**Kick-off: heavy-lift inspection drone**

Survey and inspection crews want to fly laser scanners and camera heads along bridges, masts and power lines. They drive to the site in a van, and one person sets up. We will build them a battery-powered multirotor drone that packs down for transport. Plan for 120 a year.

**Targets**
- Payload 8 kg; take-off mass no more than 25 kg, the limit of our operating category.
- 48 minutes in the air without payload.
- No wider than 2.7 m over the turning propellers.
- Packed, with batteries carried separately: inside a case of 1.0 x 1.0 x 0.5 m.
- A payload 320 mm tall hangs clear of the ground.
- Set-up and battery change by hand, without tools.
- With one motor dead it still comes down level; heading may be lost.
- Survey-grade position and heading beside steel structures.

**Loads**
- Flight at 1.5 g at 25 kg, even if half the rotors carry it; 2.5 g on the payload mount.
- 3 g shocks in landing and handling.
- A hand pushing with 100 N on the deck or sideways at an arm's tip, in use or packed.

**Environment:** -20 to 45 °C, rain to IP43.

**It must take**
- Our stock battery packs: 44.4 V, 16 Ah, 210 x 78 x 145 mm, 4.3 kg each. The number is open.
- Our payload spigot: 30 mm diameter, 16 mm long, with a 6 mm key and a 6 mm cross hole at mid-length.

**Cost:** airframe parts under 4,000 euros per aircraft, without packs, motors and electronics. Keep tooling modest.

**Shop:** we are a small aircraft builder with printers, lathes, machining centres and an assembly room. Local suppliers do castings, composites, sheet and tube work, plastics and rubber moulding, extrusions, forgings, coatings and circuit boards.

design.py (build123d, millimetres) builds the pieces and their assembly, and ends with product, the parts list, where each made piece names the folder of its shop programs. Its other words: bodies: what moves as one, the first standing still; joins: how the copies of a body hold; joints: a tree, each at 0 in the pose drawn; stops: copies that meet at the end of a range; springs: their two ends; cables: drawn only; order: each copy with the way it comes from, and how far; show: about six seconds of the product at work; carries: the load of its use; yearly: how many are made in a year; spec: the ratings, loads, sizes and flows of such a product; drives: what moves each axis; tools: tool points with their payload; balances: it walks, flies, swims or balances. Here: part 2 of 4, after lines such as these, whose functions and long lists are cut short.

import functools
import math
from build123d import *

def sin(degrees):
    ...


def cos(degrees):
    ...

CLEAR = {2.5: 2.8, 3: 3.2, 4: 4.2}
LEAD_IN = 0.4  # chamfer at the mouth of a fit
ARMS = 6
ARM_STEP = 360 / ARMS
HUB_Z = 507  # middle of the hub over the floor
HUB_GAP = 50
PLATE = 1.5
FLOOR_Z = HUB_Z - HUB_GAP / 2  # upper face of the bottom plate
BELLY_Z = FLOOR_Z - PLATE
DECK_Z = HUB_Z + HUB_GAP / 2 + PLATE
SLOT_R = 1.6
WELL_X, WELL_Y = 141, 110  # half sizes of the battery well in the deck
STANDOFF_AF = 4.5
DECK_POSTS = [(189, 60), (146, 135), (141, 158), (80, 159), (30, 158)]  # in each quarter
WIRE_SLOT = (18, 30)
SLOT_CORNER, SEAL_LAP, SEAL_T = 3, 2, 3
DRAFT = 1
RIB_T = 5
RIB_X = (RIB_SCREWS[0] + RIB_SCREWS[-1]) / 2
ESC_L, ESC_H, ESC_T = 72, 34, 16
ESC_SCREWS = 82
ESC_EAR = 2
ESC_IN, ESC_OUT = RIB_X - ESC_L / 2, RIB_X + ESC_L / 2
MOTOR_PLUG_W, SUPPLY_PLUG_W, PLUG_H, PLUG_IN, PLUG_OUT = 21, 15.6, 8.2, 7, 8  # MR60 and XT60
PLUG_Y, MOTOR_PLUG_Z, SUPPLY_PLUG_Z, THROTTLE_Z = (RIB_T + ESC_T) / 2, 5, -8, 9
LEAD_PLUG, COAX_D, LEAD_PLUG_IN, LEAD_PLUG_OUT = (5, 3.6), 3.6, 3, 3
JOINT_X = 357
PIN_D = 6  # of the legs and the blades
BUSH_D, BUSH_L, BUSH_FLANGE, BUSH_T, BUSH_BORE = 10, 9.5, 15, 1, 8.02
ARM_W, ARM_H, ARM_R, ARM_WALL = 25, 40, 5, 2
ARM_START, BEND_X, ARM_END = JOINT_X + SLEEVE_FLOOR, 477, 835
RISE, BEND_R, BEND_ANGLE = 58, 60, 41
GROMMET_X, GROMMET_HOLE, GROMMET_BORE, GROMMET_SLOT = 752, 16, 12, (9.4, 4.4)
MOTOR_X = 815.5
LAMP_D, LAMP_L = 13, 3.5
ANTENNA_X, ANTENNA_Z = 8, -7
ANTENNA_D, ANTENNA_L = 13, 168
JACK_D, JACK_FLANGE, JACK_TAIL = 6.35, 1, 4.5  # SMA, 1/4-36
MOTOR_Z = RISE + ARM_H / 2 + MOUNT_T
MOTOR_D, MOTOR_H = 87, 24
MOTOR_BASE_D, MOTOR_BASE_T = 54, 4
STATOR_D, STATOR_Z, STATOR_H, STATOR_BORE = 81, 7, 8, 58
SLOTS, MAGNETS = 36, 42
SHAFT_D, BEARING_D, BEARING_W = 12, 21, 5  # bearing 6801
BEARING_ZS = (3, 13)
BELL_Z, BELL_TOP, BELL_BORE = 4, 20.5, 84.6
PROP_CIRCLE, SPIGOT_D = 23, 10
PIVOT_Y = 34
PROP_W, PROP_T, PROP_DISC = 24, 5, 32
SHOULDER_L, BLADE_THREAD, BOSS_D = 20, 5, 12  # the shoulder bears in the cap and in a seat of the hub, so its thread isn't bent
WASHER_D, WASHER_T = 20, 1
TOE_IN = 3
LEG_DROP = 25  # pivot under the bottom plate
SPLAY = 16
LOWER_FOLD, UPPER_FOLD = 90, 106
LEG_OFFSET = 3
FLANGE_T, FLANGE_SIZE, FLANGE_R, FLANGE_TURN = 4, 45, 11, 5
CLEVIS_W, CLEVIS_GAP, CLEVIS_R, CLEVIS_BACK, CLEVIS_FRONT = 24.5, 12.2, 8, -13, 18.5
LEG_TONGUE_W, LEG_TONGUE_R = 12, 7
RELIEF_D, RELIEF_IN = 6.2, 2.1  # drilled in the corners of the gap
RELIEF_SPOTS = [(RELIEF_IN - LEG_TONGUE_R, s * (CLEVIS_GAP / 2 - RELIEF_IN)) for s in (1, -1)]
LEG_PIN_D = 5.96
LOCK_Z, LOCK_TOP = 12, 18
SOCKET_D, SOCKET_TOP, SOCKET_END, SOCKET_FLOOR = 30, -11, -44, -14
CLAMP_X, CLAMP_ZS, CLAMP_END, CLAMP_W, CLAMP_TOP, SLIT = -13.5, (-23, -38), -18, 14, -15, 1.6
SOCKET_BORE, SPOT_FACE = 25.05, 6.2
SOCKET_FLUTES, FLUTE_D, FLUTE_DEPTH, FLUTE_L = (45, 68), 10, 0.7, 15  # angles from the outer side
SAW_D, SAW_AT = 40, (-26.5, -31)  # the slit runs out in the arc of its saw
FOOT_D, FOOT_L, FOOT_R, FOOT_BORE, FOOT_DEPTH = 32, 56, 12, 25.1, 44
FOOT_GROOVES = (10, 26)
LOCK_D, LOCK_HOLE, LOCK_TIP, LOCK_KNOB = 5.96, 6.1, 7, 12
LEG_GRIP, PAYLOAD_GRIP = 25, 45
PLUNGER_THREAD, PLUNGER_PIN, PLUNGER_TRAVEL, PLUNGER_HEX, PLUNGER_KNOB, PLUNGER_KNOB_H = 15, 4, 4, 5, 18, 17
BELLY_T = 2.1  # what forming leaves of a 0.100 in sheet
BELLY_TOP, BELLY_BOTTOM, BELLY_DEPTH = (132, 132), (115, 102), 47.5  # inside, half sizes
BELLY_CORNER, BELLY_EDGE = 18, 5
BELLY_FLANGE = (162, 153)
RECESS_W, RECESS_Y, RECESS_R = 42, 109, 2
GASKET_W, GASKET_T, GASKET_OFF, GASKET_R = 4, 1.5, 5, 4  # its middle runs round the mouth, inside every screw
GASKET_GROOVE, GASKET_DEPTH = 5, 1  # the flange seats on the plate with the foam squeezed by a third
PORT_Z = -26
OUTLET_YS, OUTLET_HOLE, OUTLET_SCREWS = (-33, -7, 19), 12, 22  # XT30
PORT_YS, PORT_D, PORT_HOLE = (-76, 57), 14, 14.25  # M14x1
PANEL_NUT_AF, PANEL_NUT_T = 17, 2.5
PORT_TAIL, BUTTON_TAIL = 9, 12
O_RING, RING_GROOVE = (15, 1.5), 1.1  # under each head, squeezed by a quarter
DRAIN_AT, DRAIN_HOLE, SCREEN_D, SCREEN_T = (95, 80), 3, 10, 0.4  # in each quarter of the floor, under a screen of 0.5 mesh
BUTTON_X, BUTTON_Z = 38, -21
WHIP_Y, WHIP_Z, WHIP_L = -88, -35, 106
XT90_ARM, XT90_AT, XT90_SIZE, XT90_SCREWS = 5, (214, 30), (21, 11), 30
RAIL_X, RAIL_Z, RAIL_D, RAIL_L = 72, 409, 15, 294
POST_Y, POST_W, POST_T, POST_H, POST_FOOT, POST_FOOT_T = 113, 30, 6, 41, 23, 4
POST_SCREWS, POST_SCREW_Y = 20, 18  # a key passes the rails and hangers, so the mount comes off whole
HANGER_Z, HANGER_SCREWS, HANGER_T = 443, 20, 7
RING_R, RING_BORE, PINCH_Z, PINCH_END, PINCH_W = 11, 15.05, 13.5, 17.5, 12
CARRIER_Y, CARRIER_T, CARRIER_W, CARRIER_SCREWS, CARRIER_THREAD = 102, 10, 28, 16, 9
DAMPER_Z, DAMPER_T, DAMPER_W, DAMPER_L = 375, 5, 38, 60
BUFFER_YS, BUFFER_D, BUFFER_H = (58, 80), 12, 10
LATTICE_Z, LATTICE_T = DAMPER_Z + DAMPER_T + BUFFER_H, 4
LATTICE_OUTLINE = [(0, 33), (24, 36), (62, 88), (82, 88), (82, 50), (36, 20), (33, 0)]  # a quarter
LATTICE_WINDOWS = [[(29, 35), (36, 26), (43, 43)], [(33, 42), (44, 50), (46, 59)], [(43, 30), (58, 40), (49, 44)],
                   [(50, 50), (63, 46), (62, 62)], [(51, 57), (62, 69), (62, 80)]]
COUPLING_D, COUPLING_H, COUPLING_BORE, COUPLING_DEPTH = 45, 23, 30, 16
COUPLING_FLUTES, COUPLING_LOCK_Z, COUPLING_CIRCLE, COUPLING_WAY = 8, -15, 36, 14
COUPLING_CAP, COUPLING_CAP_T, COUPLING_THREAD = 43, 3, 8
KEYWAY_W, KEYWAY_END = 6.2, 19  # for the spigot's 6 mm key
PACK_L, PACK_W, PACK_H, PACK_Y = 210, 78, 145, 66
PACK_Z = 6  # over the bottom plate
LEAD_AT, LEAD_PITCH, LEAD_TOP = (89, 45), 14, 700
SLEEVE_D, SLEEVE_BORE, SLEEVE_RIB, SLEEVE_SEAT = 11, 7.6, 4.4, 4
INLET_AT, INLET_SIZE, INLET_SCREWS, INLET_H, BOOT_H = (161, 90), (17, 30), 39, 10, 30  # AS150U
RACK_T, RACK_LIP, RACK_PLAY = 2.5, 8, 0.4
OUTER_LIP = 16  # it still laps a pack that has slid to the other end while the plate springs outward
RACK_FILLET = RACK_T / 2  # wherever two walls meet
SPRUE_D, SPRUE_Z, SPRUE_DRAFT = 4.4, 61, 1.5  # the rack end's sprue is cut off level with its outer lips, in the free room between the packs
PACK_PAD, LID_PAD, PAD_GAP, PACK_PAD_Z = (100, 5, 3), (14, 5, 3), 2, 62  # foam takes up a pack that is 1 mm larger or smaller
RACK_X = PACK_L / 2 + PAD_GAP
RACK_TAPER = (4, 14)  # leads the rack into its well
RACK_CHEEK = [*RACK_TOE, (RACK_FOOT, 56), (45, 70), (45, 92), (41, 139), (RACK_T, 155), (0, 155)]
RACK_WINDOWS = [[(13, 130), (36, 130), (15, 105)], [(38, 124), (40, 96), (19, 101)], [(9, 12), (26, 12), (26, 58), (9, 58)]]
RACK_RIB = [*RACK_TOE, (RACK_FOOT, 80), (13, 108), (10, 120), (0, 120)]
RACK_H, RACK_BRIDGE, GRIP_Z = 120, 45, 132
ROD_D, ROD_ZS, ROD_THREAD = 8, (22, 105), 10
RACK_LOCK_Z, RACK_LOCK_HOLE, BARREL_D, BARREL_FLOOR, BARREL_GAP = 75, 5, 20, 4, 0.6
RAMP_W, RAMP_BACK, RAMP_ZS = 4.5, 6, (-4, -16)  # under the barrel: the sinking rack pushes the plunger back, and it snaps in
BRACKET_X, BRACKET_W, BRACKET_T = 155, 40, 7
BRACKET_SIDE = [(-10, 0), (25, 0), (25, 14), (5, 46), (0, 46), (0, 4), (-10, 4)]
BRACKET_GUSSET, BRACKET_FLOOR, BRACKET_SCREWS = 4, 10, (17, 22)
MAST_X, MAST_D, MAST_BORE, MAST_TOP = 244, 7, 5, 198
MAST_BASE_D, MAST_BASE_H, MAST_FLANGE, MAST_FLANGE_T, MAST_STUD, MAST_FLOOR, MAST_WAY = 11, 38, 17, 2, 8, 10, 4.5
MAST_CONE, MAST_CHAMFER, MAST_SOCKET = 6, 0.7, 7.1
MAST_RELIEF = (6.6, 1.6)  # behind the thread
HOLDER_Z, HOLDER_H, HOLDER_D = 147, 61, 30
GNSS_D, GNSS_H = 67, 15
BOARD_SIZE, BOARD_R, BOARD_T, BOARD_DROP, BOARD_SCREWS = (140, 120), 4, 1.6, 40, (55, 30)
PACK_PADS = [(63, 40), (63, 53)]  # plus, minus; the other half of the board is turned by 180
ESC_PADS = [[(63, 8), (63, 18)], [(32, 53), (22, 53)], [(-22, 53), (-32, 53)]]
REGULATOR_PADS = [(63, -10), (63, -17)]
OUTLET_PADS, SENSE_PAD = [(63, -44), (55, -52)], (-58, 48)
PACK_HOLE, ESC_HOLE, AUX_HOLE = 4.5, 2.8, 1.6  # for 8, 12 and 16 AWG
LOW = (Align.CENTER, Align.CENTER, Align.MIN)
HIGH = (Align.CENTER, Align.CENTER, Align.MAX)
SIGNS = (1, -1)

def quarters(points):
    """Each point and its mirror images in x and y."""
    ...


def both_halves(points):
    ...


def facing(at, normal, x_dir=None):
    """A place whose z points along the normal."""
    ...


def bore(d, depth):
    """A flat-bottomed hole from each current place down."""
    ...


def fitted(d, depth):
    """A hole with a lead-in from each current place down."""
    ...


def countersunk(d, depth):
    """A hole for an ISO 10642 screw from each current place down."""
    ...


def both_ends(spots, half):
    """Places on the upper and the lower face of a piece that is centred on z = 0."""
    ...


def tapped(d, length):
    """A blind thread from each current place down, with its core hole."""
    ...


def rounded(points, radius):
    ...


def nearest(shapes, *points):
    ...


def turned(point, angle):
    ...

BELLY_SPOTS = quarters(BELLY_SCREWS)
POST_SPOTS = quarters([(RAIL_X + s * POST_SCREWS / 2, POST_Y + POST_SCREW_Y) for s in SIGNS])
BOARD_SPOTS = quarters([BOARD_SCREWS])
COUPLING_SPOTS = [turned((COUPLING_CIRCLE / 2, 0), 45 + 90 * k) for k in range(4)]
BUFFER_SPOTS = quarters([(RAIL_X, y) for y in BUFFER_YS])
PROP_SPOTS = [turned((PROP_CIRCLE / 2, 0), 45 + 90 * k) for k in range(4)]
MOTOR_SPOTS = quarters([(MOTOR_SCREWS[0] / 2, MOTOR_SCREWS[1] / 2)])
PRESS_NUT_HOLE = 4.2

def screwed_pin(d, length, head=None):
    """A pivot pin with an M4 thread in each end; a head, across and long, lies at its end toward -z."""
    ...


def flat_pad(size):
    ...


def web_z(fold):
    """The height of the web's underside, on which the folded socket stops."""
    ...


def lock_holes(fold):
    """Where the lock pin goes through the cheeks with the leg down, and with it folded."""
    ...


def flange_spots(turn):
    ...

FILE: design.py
def leg_clevis(fold, turn):
    under, web = LEG_DROP - FLANGE_T, web_z(fold)
    with BuildPart() as clevis:
        with BuildSketch(Plane.XY.offset(under)):
            RectangleRounded(FLANGE_SIZE, FLANGE_SIZE, FLANGE_R, rotation=45 + turn)
            with Locations(*flange_spots(turn)):
                Circle(CLEAR[4] / 2, mode=Mode.SUBTRACT)
        extrude(amount=FLANGE_T)
        with BuildSketch(Plane.XZ):
            Polygon((CLEVIS_FRONT, 0), (CLEVIS_FRONT, under), (CLEVIS_BACK, under), (CLEVIS_BACK, web), (-CLEVIS_R, web), (-CLEVIS_R, 0), align=None)
            with Locations(((CLEVIS_FRONT - CLEVIS_R) / 2, 0)):
                SlotOverall(CLEVIS_FRONT + CLEVIS_R, 2 * CLEVIS_R)
        extrude(amount=CLEVIS_W / 2, both=True)
        with BuildSketch(Plane.XY.offset(under)):
            with Locations((-LEG_TONGUE_R, 0)):
                Rectangle(FLANGE_SIZE, CLEVIS_GAP, align=(Align.MIN, Align.CENTER))
            with Locations(*RELIEF_SPOTS):
                Circle(RELIEF_D / 2)
        extrude(amount=-2 * LEG_DROP, mode=Mode.SUBTRACT)
        with BuildSketch(Plane.XY.offset(web)):
            Rectangle(CLEVIS_W + 2, CLEVIS_GAP)
        extrude(amount=-LEG_DROP, mode=Mode.SUBTRACT)
        for (x, z), d in (((0, 0), PIN_D), *((hole, LOCK_HOLE) for hole in lock_holes(fold))):
            with Locations(facing((x, -CLEVIS_W / 2, z), (0, -1, 0))):
                fitted(d, CLEVIS_W)
    return clevis.part


def make_lower_leg_clevis():
    return leg_clevis(LOWER_FOLD, -FLANGE_TURN)


def make_upper_leg_clevis():
    return leg_clevis(UPPER_FOLD, FLANGE_TURN)


SOCKET_LOCK = turned((0, LOCK_Z), -SPLAY)


def flute_spots(out=0):
    """The axes of the socket's flutes, or places so much further out."""
    r = SOCKET_D / 2 - FLUTE_DEPTH + FLUTE_D / 2 + out
    return [(LEG_OFFSET + r * cos(angle), s * r * sin(angle)) for angle in SOCKET_FLUTES for s in SIGNS]


def make_leg_socket():
    """Stands along its leg, with the pivot at the origin."""
    with BuildPart() as socket:
        with BuildSketch(Plane.XY.offset(SOCKET_TOP)):
            with Locations((LEG_OFFSET, 0)):
                Circle(SOCKET_D / 2)
        extrude(amount=SOCKET_END - SOCKET_TOP)
        with BuildSketch(Plane.XY.offset(CLAMP_TOP)) as lugs:
            with Locations((LEG_OFFSET, 0)):
                Circle(SOCKET_D / 2)
            with Locations((CLAMP_END, 0)):
                Rectangle(-CLAMP_END, CLAMP_W, align=(Align.MIN, Align.CENTER))
            fillet([v for v in lugs.vertices() if CLAMP_END + 1 < v.X < 0], 5.2)
        extrude(amount=SOCKET_END - CLAMP_TOP)
        with Locations(*from_above(flute_spots(), SOCKET_TOP)):
            bore(FLUTE_D, FLUTE_L)
        with BuildSketch(Plane.XZ) as tongue:
            heel, toe = (turned(p, -SPLAY) for p in ((-LEG_TONGUE_R, LOCK_TOP), (LEG_TONGUE_R, LOCK_TOP)))
            Polygon(turned((-LEG_TONGUE_R, 0), -SPLAY), (-LEG_TONGUE_R, 0), (-LEG_TONGUE_R, SOCKET_TOP), (LEG_OFFSET + 13, SOCKET_TOP), (LEG_OFFSET + 13, -4), toe, heel, align=None)
            fillet(nearest(tongue.vertices(), heel, toe), 4)
        extrude(amount=LEG_TONGUE_W / 2, both=True)
        for (x, z), d in (((0, 0), PIN_D), (SOCKET_LOCK, LOCK_HOLE)):
            with Locations(facing((x, -LEG_TONGUE_W / 2, z), (0, -1, 0))):
                fitted(d, LEG_TONGUE_W)
        with Locations(facing((LEG_OFFSET, 0, SOCKET_END), (0, 0, -1))):
            fitted(SOCKET_BORE, SOCKET_FLOOR - SOCKET_END)
        with BuildSketch(Plane.XZ):
            with Locations((SAW_AT[0], SAW_AT[1] + SOCKET_END / 2)):
                SlotCenterToCenter(-SOCKET_END, SAW_D, rotation=90)
        extrude(amount=SLIT / 2, both=True, mode=Mode.SUBTRACT)
        with Locations(*[facing((CLAMP_X, -CLAMP_W / 2, z), (0, -1, 0)) for z in CLAMP_ZS]):
            bore(3, CLAMP_W)
            bore(CLEAR[3], CLAMP_W / 2)
            Cylinder(SPOT_FACE / 2, CLAMP_W / 2, align=LOW, mode=Mode.SUBTRACT)
    return socket.part


def make_leg_pin():
    return screwed_pin(LEG_PIN_D, CLEVIS_W)


def make_foot():
    with BuildPart() as foot:
        with BuildSketch(Plane.XZ) as half:
            Rectangle(FOOT_D / 2, FOOT_L, align=(Align.MIN, Align.MIN))
            fillet(nearest(half.vertices(), (FOOT_D / 2, 0)), FOOT_R)
            fillet(nearest(half.vertices(), (FOOT_D / 2, FOOT_L)), 1.5)
            with Locations(*[(FOOT_D / 2 + 1.5, FOOT_L - z) for z in FOOT_GROOVES]):
                Circle(3, mode=Mode.SUBTRACT)
            with Locations((0, FOOT_L - FOOT_DEPTH)):
                Rectangle(FOOT_BORE / 2, FOOT_DEPTH, align=(Align.MIN, Align.MIN), mode=Mode.SUBTRACT)
        revolve(axis=Axis.Z)
    return foot.part


# Belly housing and payload mount

def on_belly(side, along, z):
    """A place on the outside of the belly's side (0: +x, 1: +y, 2: -x, 3: -y), from its top; its z points out, its x is level."""
    top, bottom = BELLY_TOP[side % 2], BELLY_BOTTOM[side % 2]
    normal = Vector(BELLY_DEPTH, 0, bottom - top).normalized()
    at = Vector(top + (top - bottom) * z / BELLY_DEPTH, along, z) + normal * BELLY_T
    return Rot(0, 0, 90 * side) * facing(at, normal, (0, 1, 0))


OUTLET_PLACES = [on_belly(0, y, PORT_Z) for y in OUTLET_YS]
OUTLET_SCREW_PLACES = [place * Pos(0, s * OUTLET_SCREWS / 2) for place in OUTLET_PLACES for s in SIGNS]
PORT_PLACES = [on_belly(0, y, PORT_Z) for y in PORT_YS] + [on_belly(1, -BUTTON_X, BUTTON_Z)]
BUTTON_PLACE = on_belly(3, -BUTTON_X, BUTTON_Z)
WHIP_PLACE = on_belly(2, -WHIP_Y, WHIP_Z)
BELLY_HOLES = [*((place, OUTLET_HOLE) for place in OUTLET_PLACES), *((place, CLEAR[2.5]) for place in OUTLET_SCREW_PLACES),
               *((place, PORT_HOLE) for place in PORT_PLACES + [BUTTON_PLACE]), (WHIP_PLACE, JACK_D + 0.15),
               *((facing((x, y, -BELLY_T), (0, 0, -1)), CLEAR[3]) for x, y in BELLY_SPOTS + POST_SPOTS),
               *((facing((x, y, -BELLY_T), (0, 0, -1)), 7) for x, y in quarters(DECK_POSTS[1:2])),
               *((facing((x, y, -BELLY_DEPTH - BELLY_T), (0, 0, -1)), DRAIN_HOLE) for x, y in quarters([DRAIN_AT]))]


def belly_form(grow):
    """The belly's inside, or its outside if grown by the wall; it hangs under z = 0."""
    depth = BELLY_DEPTH + grow
    slopes = [(top - bottom) / BELLY_DEPTH for top, bottom in zip(BELLY_TOP, BELLY_BOTTOM)]
    with BuildPart() as form:
        for z in (0, depth):
            with BuildSketch(Plane.XY.offset(-z)):
                Rectangle(*(2 * (top - slope * z + grow * math.hypot(1, slope)) for top, slope in zip(BELLY_TOP, slopes)))
        loft(ruled=True)
        fillet([e for e in form.edges() if -depth + 1 < e.center().Z < -1], BELLY_CORNER + grow)
        fillet(form.edges().group_by(Axis.Z)[0], BELLY_EDGE + grow)
        with BuildSketch(Plane.XY.offset(0)):
            with Locations(*quarters([(RAIL_X, RECESS_Y + RECESS_W / 2)])):
                RectangleRounded(RECESS_W - 2 * grow, RECESS_W - 2 * grow, 5 - grow)
        extrude(amount=-depth, taper=-3, mode=Mode.SUBTRACT)
        fillet([e for e in form.edges(Select.NEW) if e.center().Z < -1], RECESS_R + grow)
    return form.part


def gasket_line(grow=0):
    """What the gasket's middle line encloses, grown by so much."""
    with BuildSketch() as inside:
        RectangleRounded(*(2 * (top + GASKET_OFF) for top in BELLY_TOP), BELLY_CORNER + GASKET_OFF)
        with Locations(*quarters([(RAIL_X, RECESS_Y + GASKET_OFF + RECESS_W / 2)])):
            Rectangle(RECESS_W - 2 * GASKET_OFF, RECESS_W, mode=Mode.SUBTRACT)
        fillet([v for v in inside.vertices() if abs(abs(v.X) - RAIL_X) < RECESS_W / 2], GASKET_R)
        if grow:
            offset(amount=grow)
    return inside.sketch


def gasket_band(width):
    with BuildSketch() as band:
        add(gasket_line(width / 2))
        add(gasket_line(-width / 2), mode=Mode.SUBTRACT)
    return band.sketch


def make_belly_gasket():
    """Sticks in the groove of the belly's flange"""
    with BuildPart() as gasket:
        extrude(gasket_band(GASKET_W), amount=GASKET_T)
    return gasket.part


def make_belly_housing():
    with BuildPart() as belly:
        Box(2 * BELLY_FLANGE[0], 2 * BELLY_FLANGE[1], BELLY_T, align=HIGH)
        add(belly_form(BELLY_T))
        add(belly_form(0), mode=Mode.SUBTRACT)
        extrude(gasket_band(GASKET_GROOVE), amount=-GASKET_DEPTH, mode=Mode.SUBTRACT)
        for place, d in BELLY_HOLES:
            with Locations(place * Pos(0, 0, 0.5)):
                bore(d, BELLY_T + 1)
    return belly.part


POST_HOLE_Z = HANGER_Z - (BELLY_Z - BELLY_T)


def make_rail_post():
    with BuildPart() as post:
        with BuildSketch(Plane.YZ):
            Polygon((0, 0), (0, -POST_H), (POST_T, -POST_H), (POST_T, -POST_FOOT_T), (POST_FOOT, -POST_FOOT_T), (POST_FOOT, 0), align=None)
        extrude(amount=POST_W / 2, both=True)
        with BuildSketch(Plane.XZ):
            with Locations((0, -POST_H / 2 + 2)):
                RectangleRounded(POST_W - 12, 18, 3.2)
            with Locations(*[(s * HANGER_SCREWS / 2, POST_HOLE_Z) for s in SIGNS]):
                Circle(4 / 2)
        extrude(amount=-POST_T, mode=Mode.SUBTRACT)
        with Locations(*[(s * POST_SCREWS / 2, POST_SCREW_Y, 0) for s in SIGNS]):
            bore(CLEAR[3], POST_FOOT_T)
    return post.part


def rail_ring(way):
    """The slit ring that grips a rail at the origin, with its lugs toward +y or -y."""
    with BuildSketch() as ring:
        Circle(RING_R)
        with Locations((0, way * PINCH_END / 2)):
            Rectangle(PINCH_W, PINCH_END)
        fillet([v for v in ring.vertices() if 1 < way * v.Y < RING_R], 1.6)
    return ring.sketch


def pinch(way, thickness):
    """Bores the ring, slits it, and drills and taps it for its screw."""
    with Locations(*both_ends([(0, 0)], thickness / 2)):
        fitted(RING_BORE, thickness / 2)
    with Locations((0, way * PINCH_END / 2, 0)):
        Box(SLIT, PINCH_END, thickness, mode=Mode.SUBTRACT)
    with Locations(facing((PINCH_W / 2, way * PINCH_Z, 0), (1, 0, 0))):
        bore(3, PINCH_W)
        bore(CLEAR[3], PINCH_W / 2)


def make_rail_hanger():
    """Lies flat: the rail runs along z."""
    top, half = HANGER_Z - RAIL_Z, HANGER_SCREWS / 2
    with BuildPart() as hanger:
        with BuildSketch():
            add(rounded([(-half - 6, top + 5), (-half - 6, top - 6), (-RING_R + 1, 0), (RING_R - 1, 0), (half + 6, top - 6), (half + 6, top + 5)], 3))
            add(rail_ring(-1))
            add(rounded([(-11.5, top - 6), (-7.5, 12), (7.5, 12), (11.5, top - 6)], 2.6), mode=Mode.SUBTRACT)
            with Locations((half, top), (-half, top)):
                Circle(CLEAR[4] / 2, mode=Mode.SUBTRACT)
        extrude(amount=HANGER_T / 2, both=True)
        pinch(-1, HANGER_T)
    return hanger.part


CARRIER_DROP = RAIL_Z - DAMPER_Z - DAMPER_T


def make_rail_clamp():
    """Lies flat: the rail runs along z."""
    with BuildPart() as clamp:
        with BuildSketch():
            Polygon((-CARRIER_W / 2, -CARRIER_DROP), (CARRIER_W / 2, -CARRIER_DROP), (CARRIER_W / 2, -12), (RING_R, 0), (-RING_R, 0), (-CARRIER_W / 2, -12), align=None)
            add(rail_ring(1))
        extrude(amount=CARRIER_T / 2, both=True)
        pinch(1, CARRIER_T)
        with Locations(*[facing((s * CARRIER_SCREWS / 2, -CARRIER_DROP, 0), (0, -1, 0)) for s in SIGNS]):
            tapped(3, CARRIER_THREAD)
    return clamp.part


DAMPER_HOLES = [(s * CARRIER_SCREWS / 2, 0) for s in SIGNS] + [(0, y - CARRIER_Y) for y in BUFFER_YS]


def make_damper_plate():
    half, front = DAMPER_W / 2, CARRIER_T / 2 + 1
    with BuildPart() as plate:
        with BuildSketch():
            add(rounded([(-half, front), (-half, front - 36), (-10, front - DAMPER_L), (10, front - DAMPER_L), (half, front - 36), (half, front)], 2))
        extrude(amount=DAMPER_T)
        with Locations(*[facing((x, y, 0), (0, 0, -1)) for x, y in DAMPER_HOLES]):
            countersunk(3, DAMPER_T)
    return plate.part


def make_lattice_plate():
    side = LATTICE_OUTLINE + [(x, -y) for x, y in LATTICE_OUTLINE[-2:0:-1]]
    with BuildPart() as plate:
        with BuildSketch():
            add(rounded(side + [(-x, -y) for x, y in side], 6))
            for sx, sy in quarters([(1, 1)]):
                for window in LATTICE_WINDOWS:
                    add(rounded([(sx * x, sy * y) for x, y in window], SLOT_R), mode=Mode.SUBTRACT)
            Circle(COUPLING_WAY / 2, mode=Mode.SUBTRACT)
            with Locations(*COUPLING_SPOTS, *BUFFER_SPOTS):
                Circle(CLEAR[3] / 2, mode=Mode.SUBTRACT)
        extrude(amount=LATTICE_T)
    return plate.part


COUPLING_FLAT = PAYLOAD_GRIP - 0.6 - COUPLING_D / 2


def make_coupling():
    """Takes a payload's keyed 30 mm spigot one way round; a ball lock pin goes through both."""
    with BuildPart() as coupling:
        with BuildSketch():
            Circle(COUPLING_D / 2)
            with PolarLocations(COUPLING_D / 2 + 3.5, COUPLING_FLUTES, start_angle=180 / COUPLING_FLUTES):
                Circle(5.5, mode=Mode.SUBTRACT)
            with Locations((0, COUPLING_FLAT)):
                Rectangle(COUPLING_D, 5, align=(Align.CENTER, Align.MIN), mode=Mode.SUBTRACT)
            Circle(COUPLING_WAY / 2, mode=Mode.SUBTRACT)
        extrude(amount=-COUPLING_H)
        with BuildSketch(Plane.XY.offset(-COUPLING_H)):
            Circle(COUPLING_BORE / 2)
            with Locations((KEYWAY_END / 2, 0)):
                SlotOverall(KEYWAY_END, KEYWAY_W)
        extrude(amount=COUPLING_DEPTH, mode=Mode.SUBTRACT)
        chamfer(coupling.faces().sort_by(Axis.Z)[0].inner_wires()[0].edges(), LEAD_IN)
        with Locations(*COUPLING_SPOTS):
            tapped(3, COUPLING_THREAD)
        with Locations(facing((0, COUPLING_FLAT, COUPLING_LOCK_Z), (0, 1, 0))):
            fitted(LOCK_HOLE, PAYLOAD_GRIP)
    return coupling.part


def make_coupling_cap():
    with BuildPart() as cap:
        with BuildSketch():
            RectangleRounded(COUPLING_CAP, COUPLING_CAP, 5)
            Circle(COUPLING_WAY / 2, mode=Mode.SUBTRACT)
            with Locations(*COUPLING_SPOTS):
                Circle(CLEAR[3] / 2, mode=Mode.SUBTRACT)
        extrude(amount=COUPLING_CAP_T)
    return cap.part


# Battery rack

BARREL_END = BRACKET_X - RACK_X - BARREL_GAP
RACK_INNER, RACK_OUTER = PACK_Y - PACK_W / 2 - PAD_GAP, PACK_Y + PACK_W / 2  # the walls beside a pack


def rack_windows(reach):
    """The drafted prongs that core the fins' windows, from the middle out to y = reach."""
    with BuildPart() as prongs:
        with BuildSketch(Plane.XZ):
            for window, r in zip(RACK_WINDOWS, (1.5, 1.5, 4)):
                add(rounded(window, r))
        extrude(amount=-reach, taper=-DRAFT * 0.6)
    return prongs.part


def drafted_wall(middle, reach):
    """The section of a wall that stands on the rack end's plate and thins toward its edge."""
    return [(x, middle + s * (x * sin(DRAFT / 2) - RACK_T / 2)) for s in SIGNS for x in (0, reach)[::s]]


def rack_fins(y, side, bends=()):
    """A pair of drafted fins on the rack end's plate, cut to a side view."""
    reach, high = (max(p[k] for p in side) for k in range(2))
    with BuildPart() as fins:
        with BuildSketch():
            for s in SIGNS:
                Polygon(*drafted_wall(s * y, reach), align=None)
        extrude(amount=high)
        with BuildSketch(Plane.XZ) as view:
            Polygon(*side, align=None)
            if bends:
                fillet(nearest(view.vertices(), *bends), 14)
        extrude(amount=WELL_Y, both=True, mode=Mode.INTERSECT)
    return fins.part


def wall_roots(part, x):
    """The edges at which walls stand on a face of the rack end's plate, before that is cut to its outline."""
    flat = part.edges().filter_by_position(Axis.X, x - 0.01, x + 0.01)
    return flat.filter_by_position(Axis.Y, 1 - WELL_Y, WELL_Y - 1).filter_by_position(Axis.Z, 1, RACK_CHEEK[-1][1] - 0.5)


def rack_grip_hollow():
    """What the core takes out of the grip, from the packs' side."""
    brow, crest = RACK_CHEEK[6:8]
    floor, half = brow[0] - RACK_T, RACK_INNER - RACK_T - 0.3
    roof, end = crest[1] - RACK_T - 1, brow[1] - 1.7
    with BuildPart() as hollow:
        with BuildSketch(Plane.XZ):
            Polygon(*[(x, GRIP_Z + RACK_T + x * sin(DRAFT * 0.6)) for x in (-RACK_LIP, floor)], *[(x, roof + (end - roof) * x / floor) for x in (floor, -RACK_LIP)], align=None)
        extrude(amount=RACK_INNER, both=True)
        with BuildSketch():
            Polygon(*[(x, s * (x * sin(DRAFT / 2) - half)) for s in SIGNS for x in (-RACK_LIP, floor)[::s]], align=None)
        extrude(amount=crest[1], mode=Mode.INTERSECT)
        fillet(hollow.edges() - hollow.faces().sort_by(Axis.X)[0].edges(), RACK_FILLET)
    return hollow.part


def rack_sprue(length):
    """So much of the sprue, which feeds the rack end behind its thickest rib."""
    with BuildPart() as sprue:
        with Locations(facing((0, 0, SPRUE_Z), (-1, 0, 0))):
            Cone(SPRUE_D / 2, SPRUE_D / 2 - length * sin(SPRUE_DRAFT), length, align=LOW)
    return sprue.part

def make_rack_end():
    """x outward from its inner face, z from the bottom plate. It leaves its mould along x; slides core the fins' windows.
    The rack is changed and charged whole, with both packs in it."""
    half, top, lid, gap = WELL_Y - RACK_PLAY, RACK_CHEEK[-1][1], PACK_Z + PACK_H + PAD_GAP, RACK_INNER - RACK_T
    reach, brow, crest = RACK_CHEEK[4][0], RACK_CHEEK[6], RACK_CHEEK[7]
    high, low = (RACK_LOCK_Z + z for z in RAMP_ZS)
    edge = [(half - RACK_TAPER[0], 0), (half, RACK_TAPER[1]), (half, HUB_GAP), (RACK_OUTER - 6, HUB_GAP + 20), (PACK_Y + 4, RACK_H), (RACK_BRIDGE, RACK_H + 12), (RACK_BRIDGE, top)]
    with BuildPart() as end:
        Box(RACK_T, 2 * WELL_Y, top, align=(Align.MIN, Align.CENTER, Align.MIN))
        add(rack_fins(RACK_INNER - RACK_T / 2, [*RACK_CHEEK[:7], (brow[0], top), (0, top)]))
        add(rack_fins(PACK_Y, RACK_RIB, bends=RACK_RIB[3:5]))
        with BuildSketch(Plane.XZ):
            Polygon((0, GRIP_Z), (brow[0], GRIP_Z + reach * sin(DRAFT / 2)), (brow[0], top), (0, top), align=None)
            Polygon(*drafted_wall(RACK_LOCK_Z, reach), align=None)
        extrude(amount=RACK_INNER - RACK_T / 2, both=True)
        with BuildSketch(Plane.YZ):
            with Locations((0, (low + RACK_LOCK_Z) / 2)):
                Rectangle(RAMP_W, RACK_LOCK_Z - low)
        extrude(amount=BARREL_END, taper=DRAFT * 0.6)
        with BuildSketch(Plane.YZ):
            with Locations((0, RACK_LOCK_Z)):
                Circle(BARREL_D / 2)
        extrude(amount=BARREL_END, taper=DRAFT)
        ribs = end.edges().filter_by(lambda e: e.bounding_box().size.X > reach / 2)
        fillet(ribs.filter_by_position(Axis.Y, -gap - 1, gap + 1).filter_by_position(Axis.Z, low + 1, GRIP_Z + 1) + wall_roots(end, RACK_T), RACK_FILLET)
        with BuildSketch(Plane.XZ):
            Polygon(brow, (brow[0], top), crest, align=None)
        extrude(amount=RACK_BRIDGE, both=True, mode=Mode.SUBTRACT)
        with BuildSketch(Plane.YZ) as lips:
            for s in SIGNS:
                for y0, y1, z0, z1 in ((gap, RACK_OUTER, PACK_Z - RACK_T, PACK_Z), (gap, RACK_BRIDGE, lid, top), (gap, RACK_INNER, PACK_Z, lid)):
                    with Locations((s * (y0 + y1) / 2, (z0 + z1) / 2)):
                        Rectangle(y1 - y0, z1 - z0)
            for y, zs, r in ((RACK_INNER, (PACK_Z, lid), RACK_FILLET), (gap, (PACK_Z - RACK_T,), RACK_FILLET + RACK_T)):
                fillet(nearest(lips.vertices(), *[(s * y, z) for s in SIGNS for z in zs]), r)
        extrude(amount=-RACK_LIP, taper=DRAFT)
        with BuildSketch(Plane.YZ):
            with Locations(*[(s * (RACK_OUTER + RACK_T / 2), RACK_TAPER[1]) for s in SIGNS]):
                Rectangle(RACK_T, HUB_GAP - RACK_TAPER[1], align=(Align.CENTER, Align.MIN))
        extrude(amount=-OUTER_LIP, taper=DRAFT)
        add(rack_sprue(OUTER_LIP))
        fillet(wall_roots(end, 0), RACK_FILLET)
        with BuildSketch(Plane.YZ):
            Polygon(*edge, *[(-y, z) for y, z in edge[::-1]], align=None)
            with Locations(*[(s * 46, z) for s in SIGNS for z in (37, 90)]):
                RectangleRounded(26, 42, 6, mode=Mode.SUBTRACT)
            with Locations((0, 46), (0, 120)):
                RectangleRounded(32, 16, 6, mode=Mode.SUBTRACT)
        extrude(amount=BARREL_END, both=True, mode=Mode.INTERSECT)
        add(rack_grip_hollow(), mode=Mode.SUBTRACT)
        for s in SIGNS:
            add(rack_windows(s * WELL_Y), mode=Mode.SUBTRACT)
        with BuildSketch(Plane.YZ):
            with Locations((0, RACK_LOCK_Z)):
                Circle(BARREL_D / 2 - RACK_T)
        extrude(amount=BARREL_END - BARREL_FLOOR, taper=DRAFT, mode=Mode.SUBTRACT)
        fillet(nearest(end.edges().filter_by(GeomType.CIRCLE), (BARREL_END - BARREL_FLOOR, 0, RACK_LOCK_Z)), RACK_FILLET)
        with BuildSketch(Plane.XZ):
            Polygon((BARREL_END - RAMP_BACK, low), (BARREL_END, low), (BARREL_END, high), align=None)
        extrude(amount=BARREL_D / 2, both=True, mode=Mode.SUBTRACT)
        with Locations(facing((BARREL_END, 0, RACK_LOCK_Z), (1, 0, 0))):
            bore(RACK_LOCK_HOLE, BARREL_FLOOR)
        with Locations(*[facing((RACK_T, 0, z), (1, 0, 0)) for z in ROD_ZS]):
            bore(4.5, RACK_T)
    return end.part


def make_pack_pad():
    return flat_pad(PACK_PAD)


def make_lid_pad():
    return flat_pad(LID_PAD)


def make_tie_rod():
    with BuildPart() as rod:
        Cylinder(ROD_D / 2, 2 * RACK_X)
        chamfer(rod.edges().filter_by(GeomType.CIRCLE), LEAD_IN)
        with Locations(*[facing((0, 0, s * RACK_X), (0, 0, s)) for s in SIGNS]):
            tapped(4, ROD_THREAD)
    return rod.part


BRACKET_LOCK_Z = FLOOR_Z + RACK_LOCK_Z - DECK_Z


def make_lock_bracket():
    with BuildPart() as bracket:
        with BuildSketch(Plane.XZ) as side:
            Polygon(*BRACKET_SIDE, align=None)
            fillet(nearest(side.vertices(), BRACKET_SIDE[-2]), 6.5)
        extrude(amount=BRACKET_W / 2, both=True)
        with BuildSketch(Plane.XY.offset(BRACKET_FLOOR)):
            with Locations((BRACKET_T, 0)):
                RectangleRounded(BRACKET_W, BRACKET_W - 2 * BRACKET_GUSSET, 5.2, align=(Align.MIN, Align.CENTER))
        extrude(amount=BRACKET_W, mode=Mode.SUBTRACT)
        with Locations(facing((BRACKET_T, 0, BRACKET_LOCK_Z), (1, 0, 0))):
            bore(8, BRACKET_T)
        with Locations(*[(BRACKET_SCREWS[0], s * BRACKET_SCREWS[1] / 2, BRACKET_FLOOR) for s in SIGNS]):
            bore(4, BRACKET_FLOOR)
    return bracket.part


# GNSS masts

def make_mast_base():
    with BuildPart() as base:
        with BuildSketch(Plane.XZ) as half:
            Polygon((MAST_WAY / 2, -MAST_STUD), (4, -MAST_STUD), (4, -MAST_RELIEF[1]), (MAST_RELIEF[0] / 2, -MAST_RELIEF[1]), (MAST_RELIEF[0] / 2, 0), (MAST_FLANGE / 2, 0),
                    (MAST_FLANGE / 2, MAST_FLANGE_T), (MAST_BASE_D / 2, MAST_CONE), (MAST_BASE_D / 2, MAST_BASE_H), (MAST_WAY / 2, MAST_BASE_H), align=None)
            chamfer(nearest(half.vertices(), (4, -MAST_STUD), (MAST_BASE_D / 2, MAST_BASE_H)), MAST_CHAMFER)
        revolve(axis=Axis.Z)
        with Locations((0, 0, MAST_BASE_H)):
            fitted(MAST_SOCKET, MAST_BASE_H - MAST_FLOOR)
    return base.part


def make_gnss_holder():
    with BuildPart() as holder:
        with BuildSketch(Plane.XZ) as cage:
            Rectangle(HOLDER_D, HOLDER_H - 8, align=(Align.CENTER, Align.MIN))
            fillet(cage.vertices().group_by(Axis.Y)[-1], 12)
            with Locations(*[(s * 8, 23) for s in SIGNS]):
                RectangleRounded(9, 38, 4, mode=Mode.SUBTRACT)
            with Locations((0, 23)):
                Rectangle(10, 26, mode=Mode.SUBTRACT)
        extrude(amount=4, both=True)
        with BuildSketch(Plane.XZ):
            Polygon((0, -0.5), (HOLDER_D / 2 + 1, -0.5), (HOLDER_D / 2 + 1, 3), (5.5, 5), (5.5, 10), (0, 10), align=None)
            Polygon((0, 36), (5, 36), (7, 50), (8, HOLDER_H - 7), (HOLDER_D / 2, HOLDER_H - 6), (HOLDER_D / 2, HOLDER_H), (0, HOLDER_H), align=None)
        revolve(axis=Axis.Z)
        with Locations((0, 0, MAST_TOP - HOLDER_Z)):
            bore(MAST_D + 0.3, HOLDER_H)
        with Locations((0, 0, HOLDER_H)):
            bore(MAST_BORE, HOLDER_H)
    return holder.part


def make_distribution_board():
    with BuildPart() as board:
        with BuildSketch():
            RectangleRounded(*BOARD_SIZE, BOARD_R)
            for spots, d in ((BOARD_SPOTS, CLEAR[3]), (both_halves(PACK_PADS), PACK_HOLE), (both_halves(sum(ESC_PADS, [])), ESC_HOLE), (both_halves(REGULATOR_PADS) + OUTLET_PADS, AUX_HOLE)):
                with Locations(*spots):
                    Circle(d / 2, mode=Mode.SUBTRACT)
        extrude(amount=BOARD_T)
    return board.part


# Bought parts

def button_screw(d, length):
    """ISO 7380"""
    head, high, key = {2.5: (4.7, 1.4, 1.5), 3: (5.7, 1.65, 2), 4: (7.6, 2.2, 2.5)}[d]
    with BuildPart() as screw:
        with BuildSketch(Plane.XZ):
            with BuildLine():
                Polyline((0.2 * head, high), (0, high), (0, -length), (0.38 * d, -length), (d / 2, 0.12 * d - length), (d / 2, 0), (head / 2, 0), (head / 2, 0.15 * high))
                ThreePointArc((head / 2, 0.15 * high), (0.37 * head, 0.68 * high), (0.2 * head, high))
            make_face()
        revolve(axis=Axis.Z)
        with BuildSketch(Plane.XY.offset(high)):
            RegularPolygon(key / 2, 6, major_radius=False)
        extrude(amount=-0.6 * high, mode=Mode.SUBTRACT)
    return screw.part


def keyed_screw(profile, key, depth):
    with BuildPart() as screw:
        with BuildSketch(Plane.XZ):
            Polygon(*profile, align=None)
        revolve(axis=Axis.Z)
        with BuildSketch(Plane.XY.offset(profile[0][1])):
            RegularPolygon(key / 2, 6, major_radius=False)
        extrude(amount=-depth, mode=Mode.SUBTRACT)
    return screw.part


def cap_screw(length):
    """ISO 4762, M3"""
    return keyed_screw([(0, 3), (0, -length), (1.15, -length), (1.5, 0.36 - length), (1.5, 0), (2.75, 0), (2.75, 2.7), (2.5, 3)], 2.5, 1.6)


def sunk_screw(d, length):
    """ISO 10642"""
    return keyed_screw([(0, 0), (0, -length), (0.4 * d, -length), (d / 2, 0.1 * d - length), (d / 2, -0.62 * d), (1.12 * d, 0)], d / 2 + 0.5, 0.4 * d)


def make_blade_screw():
    end = -SHOULDER_L - BLADE_THREAD
    return keyed_screw([(0, 3), (0, end), (2.5, end), (2.5, -SHOULDER_L), (PIN_D / 2, -SHOULDER_L), (PIN_D / 2, 0), (5, 0), (5, 2.2), (4.2, 3)], 3, 2)


def make_tapping_screw():
    return keyed_screw([(0, 2.4), (0, -8), (0.3, -8), (1.45, -5.7), (1.45, 0), (2.75, 0), (2.75, 1.4), (1.8, 2.4)], 2, 1.4)


def tube(outside, inside, length):
    with BuildPart() as part:
        with BuildSketch():
            Circle(outside / 2)
            Circle(inside / 2, mode=Mode.SUBTRACT)
        extrude(amount=length)
    return part.part


def revolved(*profile):
    with BuildPart() as part:
        with BuildSketch(Plane.XZ):
            Polygon(*profile, align=None)
        revolve(axis=Axis.Z)
    return part.part


def make_standoff(length):
    return thin_nut(3, STANDOFF_AF, length)


def make_wire_seal():
    """Silicone, poured round the wires once they lie: it fills the slot, laps the plate and stands over the well's floor"""
    with BuildPart() as seal:
        with BuildSketch():
            RectangleRounded(*(size + 2 * SEAL_LAP for size in WIRE_SLOT), SLOT_CORNER + SEAL_LAP)
        extrude(amount=SEAL_T)
        with BuildSketch():
            RectangleRounded(*WIRE_SLOT, SLOT_CORNER)
        extrude(amount=-PLATE)
    return seal.part


def make_press_nut():
    return revolved((1.5, -0.9), (PRESS_NUT_HOLE / 2, -0.9), (PRESS_NUT_HOLE / 2, 0), (3.15, 0), (3.15, 1.5), (1.5, 1.5))


def thin_nut(d, flats, thick):
    with BuildPart() as nut:
        with BuildSketch():
            RegularPolygon(flats / 2, 6, major_radius=False)
            Circle(d / 2, mode=Mode.SUBTRACT)
        extrude(amount=thick)
    return nut.part


def make_panel_nut():
    r, c, rise = PORT_D / 2, 0.2, 0.052 * PANEL_NUT_AF
    with BuildPart() as nut:
        with BuildSketch(Plane.XZ):
            Polygon((r + c, 0), (0.58 * PANEL_NUT_AF, 0), (0.58 * PANEL_NUT_AF, PANEL_NUT_T - rise), (0.49 * PANEL_NUT_AF, PANEL_NUT_T), (r + c, PANEL_NUT_T), (r, PANEL_NUT_T - c), (r, c), align=None)
        revolve(axis=Axis.Z)
        with BuildSketch():
            RegularPolygon(PANEL_NUT_AF / 2, 6, major_radius=False)
        extrude(amount=PANEL_NUT_T, mode=Mode.INTERSECT)
    return nut.part


def make_bush():
    r = BUSH_BORE / 2
    return revolved((r, BUSH_T), (r, BUSH_T - BUSH_L), (BUSH_D / 2 - 0.3, BUSH_T - BUSH_L), (BUSH_D / 2, BUSH_T - BUSH_L + 0.5), (BUSH_D / 2, 0), (BUSH_FLANGE / 2, 0), (BUSH_FLANGE / 2, BUSH_T))


def disc_spring(size, fitted_height):
    """DIN 2093, as fitted: its outer edge stands on z = 0."""
    outside, inside, thick = size
    return revolved((outside / 2, 0), (outside / 2, thick), (inside / 2, fitted_height), (inside / 2, fitted_height - thick))


def dowel(d, length):
    r, end = d / 2, d / 10
    return revolved((0, 0), (r - end, 0), (r, end), (r, length - end), (r - end, length), (0, length))


def make_grommet():
    """Its membrane closes round the three phase wires."""
    r, hole = GROMMET_BORE / 2, GROMMET_HOLE / 2
    with BuildPart() as grommet:
        add(revolved((0, 0), (r, 0), (r, -ARM_WALL - 1), (hole + 0.8, -ARM_WALL - 1), (hole + 0.8, -ARM_WALL - 0.25), (hole, -ARM_WALL), (hole, 0), (hole + 3, 0), (hole + 2, 2), (r, 2), (r, 1), (0, 1)))
        with BuildSketch():
            SlotOverall(*GROMMET_SLOT, rotation=90)
        extrude(amount=1, mode=Mode.SUBTRACT)
    return grommet.part


def lock_pin(grip):
    """Its shoulder lies on z = 0. Its button is drawn as one with it and its two balls are left off"""
    tip, r, knob = -grip - LOCK_TIP, LOCK_D / 2, LOCK_KNOB / 2
    return revolved((0, tip), (r - 0.9, tip), (r, tip + 0.9), (r, 0), (5, 0), (5, 2), (4, 2), (3.5, 6), (knob, 8), (knob, 10.5), (knob - 1.5, 11.5), (2.5, 11.5), (2.5, 14), (0, 14))


def make_plunger_body():
    with BuildPart() as body:
        Cylinder(4, PLUNGER_THREAD, align=HIGH)
        with BuildSketch():
            RegularPolygon(5, 6, major_radius=False)
        extrude(amount=PLUNGER_HEX)
        Cylinder(PLUNGER_PIN / 2 + 0.03, 4 * PLUNGER_THREAD, mode=Mode.SUBTRACT)
    return body.part


def make_plunger_pin():
    tip, r, low, knob = -PLUNGER_THREAD - PLUNGER_TRAVEL, PLUNGER_PIN / 2, PLUNGER_HEX + 0.3, PLUNGER_KNOB / 2
    top = low + PLUNGER_KNOB_H
    return revolved((0, tip), (r - 0.3, tip), (r, tip + 0.3), (r, low), (5.6, low), (5.6, low + 5), (knob, top - 7), (knob, top - 4), (5, top - 1), (0, top))


def make_motor_base():
    tube_top = BEARING_ZS[1] + BEARING_W
    with BuildPart() as base:
        with BuildSketch(Plane.XZ):
            Polygon((BEARING_D / 2, 0), (MOTOR_BASE_D / 2, 0), (MOTOR_BASE_D / 2, MOTOR_BASE_T), (STATOR_BORE / 2 + 1.5, STATOR_Z - 1), (STATOR_BORE / 2 + 1.5, STATOR_Z),
                    (STATOR_BORE / 2, STATOR_Z), (STATOR_BORE / 2, STATOR_Z + STATOR_H), (MOTOR_BASE_D / 2, STATOR_Z + STATOR_H), (MOTOR_BASE_D / 2 - 1, 6), (13, 6), (13, tube_top),
                    (BEARING_D / 2, tube_top), (BEARING_D / 2, BEARING_ZS[1]), (9.5, BEARING_ZS[1]), (9.5, BEARING_ZS[0] + BEARING_W), (BEARING_D / 2, BEARING_ZS[0] + BEARING_W), align=None)
        revolve(axis=Axis.Z)
        with Locations(*[facing((x, y, 0), (0, 0, -1)) for x, y in MOTOR_SPOTS]):
            bore(4, 6)
        with Locations(*[(*turned((20, 0), s * angle), 6) for s in SIGNS for angle in (60, 90, 120)]):
            bore(8, 6)
    return base.part


def make_motor_core():
    with BuildPart() as core:
        with BuildSketch(Plane.XY.offset(STATOR_Z)):
            Circle(STATOR_BORE / 2 + 2.5)
            with PolarLocations(STATOR_BORE / 2, SLOTS):
                Rectangle((STATOR_D - STATOR_BORE) / 2 - 0.5, 2, align=(Align.MIN, Align.CENTER))
            with PolarLocations(STATOR_D / 2 - 0.6, SLOTS):
                Rectangle(1, 5.4)
            Circle(STATOR_BORE / 2, mode=Mode.SUBTRACT)
        extrude(amount=STATOR_H)
    return core.part


def make_motor_windings():
    start = STATOR_BORE / 2 + 2.7
    with BuildPart() as windings:
        with BuildSketch(*[Plane.YZ.rotated((0, 0, k * 360 / SLOTS)).offset(start) for k in range(SLOTS)]):
            with Locations((0, STATOR_Z + STATOR_H / 2)):
                SlotOverall(STATOR_H + 5, 5.2, rotation=90)
                Rectangle(2, STATOR_H, mode=Mode.SUBTRACT)
        extrude(amount=7.4)
        with BuildSketch(Plane.XY.offset(STATOR_Z + STATOR_H + 0.2)):
            Circle(start + 1)
            Circle(start - 1.5, mode=Mode.SUBTRACT)
        extrude(amount=1.2)
    return windings.part


def make_motor_bell():
    r, shaft, under = MOTOR_D / 2, SHAFT_D / 2, BEARING_ZS[1] + BEARING_W
    with BuildPart() as bell:
        with BuildSketch(Plane.XZ):
            Polygon((3, 1), (7.4, 1), (7.4, BEARING_ZS[0]), (shaft, BEARING_ZS[0]), (shaft, under), (7.4, under), (7.4, under + 0.6), (BELL_BORE / 2, under + 0.6), (BELL_BORE / 2, BELL_Z),
                    (r, BELL_Z), (r, BELL_TOP - 0.8), (r - 0.8, BELL_TOP), (16, BELL_TOP + 0.8), (14.5, MOTOR_H), (SPIGOT_D / 2 - 0.02, MOTOR_H), (SPIGOT_D / 2 - 0.02, MOTOR_H + 2), (3, MOTOR_H + 2), align=None)
        revolve(axis=Axis.Z)
        with BuildSketch(Plane.XY.offset(under)):
            Circle(r - 3.5)
            Circle(18, mode=Mode.SUBTRACT)
            with PolarLocations(r / 2, 6):
                Rectangle(r, 5, mode=Mode.SUBTRACT)
        extrude(amount=MOTOR_H - under, mode=Mode.SUBTRACT)
        with Locations(*[(x, y, MOTOR_H) for x, y in PROP_SPOTS]):
            bore(3, MOTOR_H - under)
    return bell.part


def make_motor_magnets():
    with BuildPart() as magnets:
        with BuildSketch(Plane.XY.offset(STATOR_Z - 0.5)):
            Circle(BELL_BORE / 2)
            Circle(STATOR_D / 2 + 0.35, mode=Mode.SUBTRACT)
            with PolarLocations(STATOR_D / 2, MAGNETS):
                Rectangle(2.8, 1.2, mode=Mode.SUBTRACT)
        extrude(amount=STATOR_H + 1)
    return magnets.part


def keyed_plug(width, height, wall, depth, out):
    """Two cut corners key it; its tongue points to -z."""
    with BuildPart() as plug:
        for less, length in ((2 * wall, -depth), (0, out)):
            with BuildSketch() as section:
                Rectangle(width - less, height - less)
                chamfer(section.vertices().group_by(Axis.X)[-1], height / 4)
            extrude(amount=length)
    return plug.part


def make_motor_plug():
    return keyed_plug(MOTOR_PLUG_W, PLUG_H, 0.8, PLUG_IN, PLUG_OUT)


def make_supply_plug():
    return keyed_plug(SUPPLY_PLUG_W, PLUG_H, 0.8, PLUG_IN, PLUG_OUT)


def make_lead_plug():
    """Its latch is left off"""
    return keyed_plug(*LEAD_PLUG, 0.4, LEAD_PLUG_IN, LEAD_PLUG_OUT)


def make_coax_plug():
    r = COAX_D / 2
    return revolved((0, -LEAD_PLUG_IN), (r - 0.5, -LEAD_PLUG_IN), (r - 0.5, 0), (r, 0), (r, LEAD_PLUG_OUT), (0, LEAD_PLUG_OUT))


def make_speed_controller():
    """Its back lies on z = 0; its ends have keyed sockets."""
    with BuildPart() as esc:
        Box(ESC_L, ESC_H, ESC_T, align=LOW)
        fillet(esc.edges().filter_by(Axis.X), 2)
        with Locations(*[(0, y, ESC_T) for y in range(-12, 13, 4)]):
            Box(ESC_L - 8, 2, 3, align=HIGH, mode=Mode.SUBTRACT)
        with BuildSketch():
            SlotCenterToCenter(ESC_SCREWS, 9)
            with Locations(*quarters([(ESC_SCREWS / 2, 0)])):
                Circle(CLEAR[3] / 2, mode=Mode.SUBTRACT)
        extrude(amount=ESC_EAR)
        for place, plug in ((MOTOR_PLUG, make_motor_plug), (SUPPLY_PLUG, make_supply_plug), (THROTTLE_PLUG, make_lead_plug)):
            add(ESC.inverse() * place * plug(), mode=Mode.SUBTRACT)
    return esc.part


def module(size, spots, sockets, coax=(), cube=0):
    """A cased module that hangs under z = 0 on M3 screws, with a socket for each lead."""
    plugs = [place * make_lead_plug() for place in sockets] + [place * make_coax_plug() for place in coax]
    with BuildPart() as case:
        Box(*size, align=HIGH)
        if cube:
            with Locations((0, 0, -size[2])):
                Box(38, 38, cube, align=HIGH)
        fillet(case.edges().filter_by(Axis.Z), 2)
        with Locations(*spots):
            bore(3, 6)
        add(plugs, mode=Mode.SUBTRACT)
    return case.part


def make_pack():
    with BuildPart() as pack:
        Box(PACK_L, PACK_W, PACK_H, align=LOW)
        chamfer(pack.edges().filter_by(Axis.Z) + pack.edges().filter_by(Axis.X).group_by(Axis.Z)[-1], 2.5)
        for s in SIGNS:
            with BuildSketch(Plane.XZ.offset(s * PACK_W / 2)):
                with Locations((12, 70)):
                    RectangleRounded(156, 108, 3)
                with Locations(*[(x, PACK_H / 2) for x in (-83, -72, 94, 98)]):
                    Rectangle(1.2, PACK_H)
                with Locations((12, PACK_H - 15)):
                    Rectangle(180, 1)
            extrude(amount=0.8, both=True, mode=Mode.SUBTRACT)
        with BuildSketch(Plane.XY.offset(PACK_H)):
            with Locations((10, 0)):
                RectangleRounded(160, 54, 4)
        extrude(amount=-1, mode=Mode.SUBTRACT)
        with BuildSketch(Plane.XY.offset(PACK_H)):
            with Locations((-LEAD_AT[0], PACK_Y - LEAD_AT[1])):
                SlotCenterToCenter(LEAD_PITCH, SLEEVE_D + 3, rotation=90)
        extrude(amount=4)
        with Locations(*[(-LEAD_AT[0], PACK_Y - LEAD_AT[1] + s * LEAD_PITCH / 2, PACK_H + 4) for s in SIGNS]):
            bore(SLEEVE_D + 0.1, SLEEVE_SEAT)
    return pack.part


PACK_TOP = FLOOR_Z + PACK_Z + PACK_H + 4 - SLEEVE_SEAT
BOOT_TOP = DECK_Z + INLET_H + BOOT_H - SLEEVE_SEAT
LEAD_WAY = Vector(INLET_AT[0] - LEAD_AT[0], INLET_AT[1] - LEAD_AT[1])
LEAD_R = LEAD_WAY.length / 2
LEAD_SPRING = LEAD_TOP - LEAD_R  # where the arch begins


def make_lead_sleeve():
    """Corrugated conduit: rises from the pack at the origin and arches over along +x."""
    up, down = LEAD_SPRING - PACK_TOP, BOOT_TOP - PACK_TOP
    with BuildLine(Plane.XZ) as line:
        Line((0, 0), (0, up))
        ThreePointArc((0, up), (LEAD_R, up + LEAD_R), (2 * LEAD_R, up))
        Line((2 * LEAD_R, up), (2 * LEAD_R, down))
    path = line.wire()
    count = 2 * round(path.length / SLEEVE_RIB)
    planes = [Plane(path @ (k / count), x_dir=(0, 1, 0), z_dir=path % (k / count)) for k in range(count + 1)]
    with BuildPart() as sleeve:
        loft([plane * Face(Wire.make_circle(SLEEVE_D / 2 - k % 2)) for k, plane in enumerate(planes)], ruled=True)
        with BuildSketch(planes[0]):
            Circle(SLEEVE_BORE / 2)
        sweep(path=path, mode=Mode.SUBTRACT)
    return sleeve.part


def make_pack_plug():
    with BuildPart() as plug:
        for z, w, length in ((0, 24, 36), (12, 25, 37), (BOOT_H, SLEEVE_D + 2, LEAD_PITCH + SLEEVE_D + 2)):
            with BuildSketch(Plane.XY.offset(z)):
                RectangleRounded(w, length, 6)
        loft(ruled=True)
        with BuildSketch():
            RectangleRounded(INLET_SIZE[0] - 4.1, INLET_SIZE[1] - 4.1, 2)
        extrude(amount=1 - INLET_H)
        with Locations(*[(0, s * LEAD_PITCH / 2, BOOT_H) for s in SIGNS]):
            bore(SLEEVE_D + 0.1, SLEEVE_SEAT)
    return plug.part


def make_pack_socket():
    with BuildPart() as socket:
        with BuildSketch(Plane.XY.offset(INLET_H)):
            RectangleRounded(*INLET_SIZE, 4)
        extrude(amount=-INLET_H - 8)
        with BuildSketch(Plane.XY.offset(-PLATE)):
            RectangleRounded(INLET_SIZE[0] - 4, INLET_SCREWS + 9, 4)
            with Locations(*quarters([(0, INLET_SCREWS / 2)])):
                Circle(3 / 2, mode=Mode.SUBTRACT)
        extrude(amount=-5)
        with BuildSketch(Plane.XY.offset(INLET_H)):
            RectangleRounded(INLET_SIZE[0] - 4, INLET_SIZE[1] - 4, 2)
        extrude(amount=-INLET_H, mode=Mode.SUBTRACT)
    return socket.part


def make_power_outlet():
    """XT90: its flange lies on z = 0, its mouth points down."""
    with BuildPart() as outlet:
        with BuildSketch():
            RectangleRounded(XT90_SCREWS + 8, XT90_SIZE[1], 3)
            with Locations(*quarters([(XT90_SCREWS / 2, 0)])):
                Circle(3 / 2, mode=Mode.SUBTRACT)
        extrude(amount=4)
        with BuildSketch():
            RectangleRounded(*XT90_SIZE, 2)
        extrude(amount=-PLATE - 9)
        with Locations(*[facing((s * 5.5, 0, -PLATE - 9), (0, 0, -1)) for s in SIGNS]):
            bore(4.5, 8)
    return outlet.part


def make_payload_outlet():
    """XT30: its flange lies behind the wall, whose outside is z = 0."""
    with BuildPart() as outlet:
        with BuildSketch(Plane.XY.offset(-BELLY_T)):
            SlotCenterToCenter(OUTLET_SCREWS, 7, rotation=90)
            Circle(OUTLET_HOLE / 2 + 1)
            with Locations(*quarters([(0, OUTLET_SCREWS / 2)])):
                Circle(2.5 / 2, mode=Mode.SUBTRACT)
        extrude(amount=-4)
        with BuildSketch(Plane.XY.offset(-BELLY_T)):
            SlotOverall(OUTLET_HOLE - 0.4, 6, rotation=90)
        extrude(amount=BELLY_T + 7)
        with Locations(*[(0, s * 2.6, 7) for s in SIGNS]):
            bore(3, 6)
    return outlet.part


HEAD_GROOVE = [(7.4, 0), (7.4, RING_GROOVE), (9.3, RING_GROOVE), (9.3, 0)]


def make_o_ring():
    with BuildPart() as ring:
        Torus(sum(O_RING) / 2, O_RING[1] / 2)
    return ring.part


def panel_part(tail, *head):
    """A threaded body with a sealed head; its lead plugs into its back."""
    r, plug = PORT_D / 2, facing((0, 0, -tail), DOWN, EAST) * make_lead_plug()
    with BuildPart() as part:
        with BuildSketch(Plane.XZ):
            Polygon((0, -tail), (r, -tail), (r, 0), *HEAD_GROOVE, (10, 0), *head, align=None)
        revolve(axis=Axis.Z)
        add(plug, mode=Mode.SUBTRACT)
    return part.part


def make_port():
    """A capped panel socket, put in from outside."""
    return panel_part(PORT_TAIL, (10, 1.5), (8.5, 3), (3, 3), (2.5, 1.5), (0, 1.5))


def make_arming_button():
    return panel_part(BUTTON_TAIL, (9.6, 2), (6, 2), (6, 1), (5.5, 1), (5.5, 3), (0, 3))


def make_lamp():
    r = LAMP_D / 2
    with BuildPart() as lamp:
        with BuildSketch(Plane.XZ):
            with BuildLine():
                Polyline((0, 2), (0, -LAMP_L), (r, -LAMP_L), (r, 0))
                TangentArc((0, 2), (r, 0), tangent=(1, 0))
            make_face()
        revolve(axis=Axis.Z)
    return lamp.part


def make_antenna_jack():
    """SMA: its flange lies on z = 0, its thread points to +z."""
    r = JACK_D / 2
    return revolved((0, -JACK_TAIL), (r, -JACK_TAIL), (r, 0), (4.5, 0), (4.5, JACK_FLANGE), (r, JACK_FLANGE), (r, JACK_FLANGE + 6), (0, JACK_FLANGE + 6))


def make_antenna():
    r = ANTENNA_D / 2
    return revolved((JACK_D / 2, 0), (r, 0), (r, 90), (r - 0.8, 106), (3.6, 140), (3.2, ANTENNA_L - 2), (2, ANTENNA_L), (0, ANTENNA_L), (0, 7), (JACK_D / 2, 7))


def make_whip():
    return revolved((JACK_D / 2, 0), (4.8, 0), (4.8, 24), (4, 28), (3.8, WHIP_L - 2), (2.4, WHIP_L), (0, WHIP_L), (0, 7), (JACK_D / 2, 7))


def make_gnss_head():
    r = GNSS_D / 2
    with BuildPart() as head:
        with BuildSketch(Plane.XZ):
            with BuildLine():
                Polyline((0, GNSS_H), (0, 0), (r - 10, 0), (r, 3), (r, 10), (r - 1.5, 11.5))
                TangentArc((0, GNSS_H), (r - 1.5, 11.5), tangent=(1, 0))
            make_face()
        revolve(axis=Axis.Z)
    return head.part


def make_buffer():
    r = BUFFER_D / 2
    return revolved((1.5, 0), (r, 0), (r, BUFFER_H), (1.5, BUFFER_H), (1.5, BUFFER_H - 4.6), (0, BUFFER_H - 4.6), (0, 4), (1.5, 4))


# Where the pieces stand

EVERY = range(ARMS)
SIDE_ARMS, REAR_ARMS, FRONT_ARMS = (0, 3), (1, 2), (4, 5)
LAMP_ARMS, ANTENNA_ARMS = REAR_ARMS + FRONT_ARMS, SIDE_ARMS + REAR_ARMS
UP, DOWN = (0, 0, 1), (0, 0, -1)
EAST, WEST, NORTH, SOUTH = (1, 0, 0), (-1, 0, 0), (0, 1, 0), (0, -1, 0)
ARM_PLACES = [Rot(0, 0, k * ARM_STEP) * Pos(0, 0, HUB_Z) for k in EVERY]
HALVES = [Rot(0, 0, 0), Rot(0, 0, 180)]
JOINT = Pos(JOINT_X, 0, 0)
TIP = Pos(ARM_END, 0, RISE)
MOUNT = Pos(MOTOR_X, 0, RISE + ARM_H / 2)
MOTOR = Pos(MOTOR_X, 0, MOTOR_Z)
PROP = MOTOR * Pos(0, 0, MOTOR_H)
BLADES = [PROP * Pos(0, s * PIVOT_Y, PROP_T + WASHER_T) * Rot(0, 0, 180 + s * TOE_IN) for s in SIGNS]
ESC = facing((RIB_X, RIB_T / 2, 0), (0, 1, 0), (1, 0, 0))
MOTOR_PLUG = facing((ESC_OUT, PLUG_Y, MOTOR_PLUG_Z), EAST, UP)
SUPPLY_PLUG, THROTTLE_PLUG = (facing((ESC_IN, PLUG_Y, z), WEST, UP) for z in (SUPPLY_PLUG_Z, THROTTLE_Z))
JACK = TIP * facing((ANTENNA_X, 0, ANTENNA_Z), DOWN)
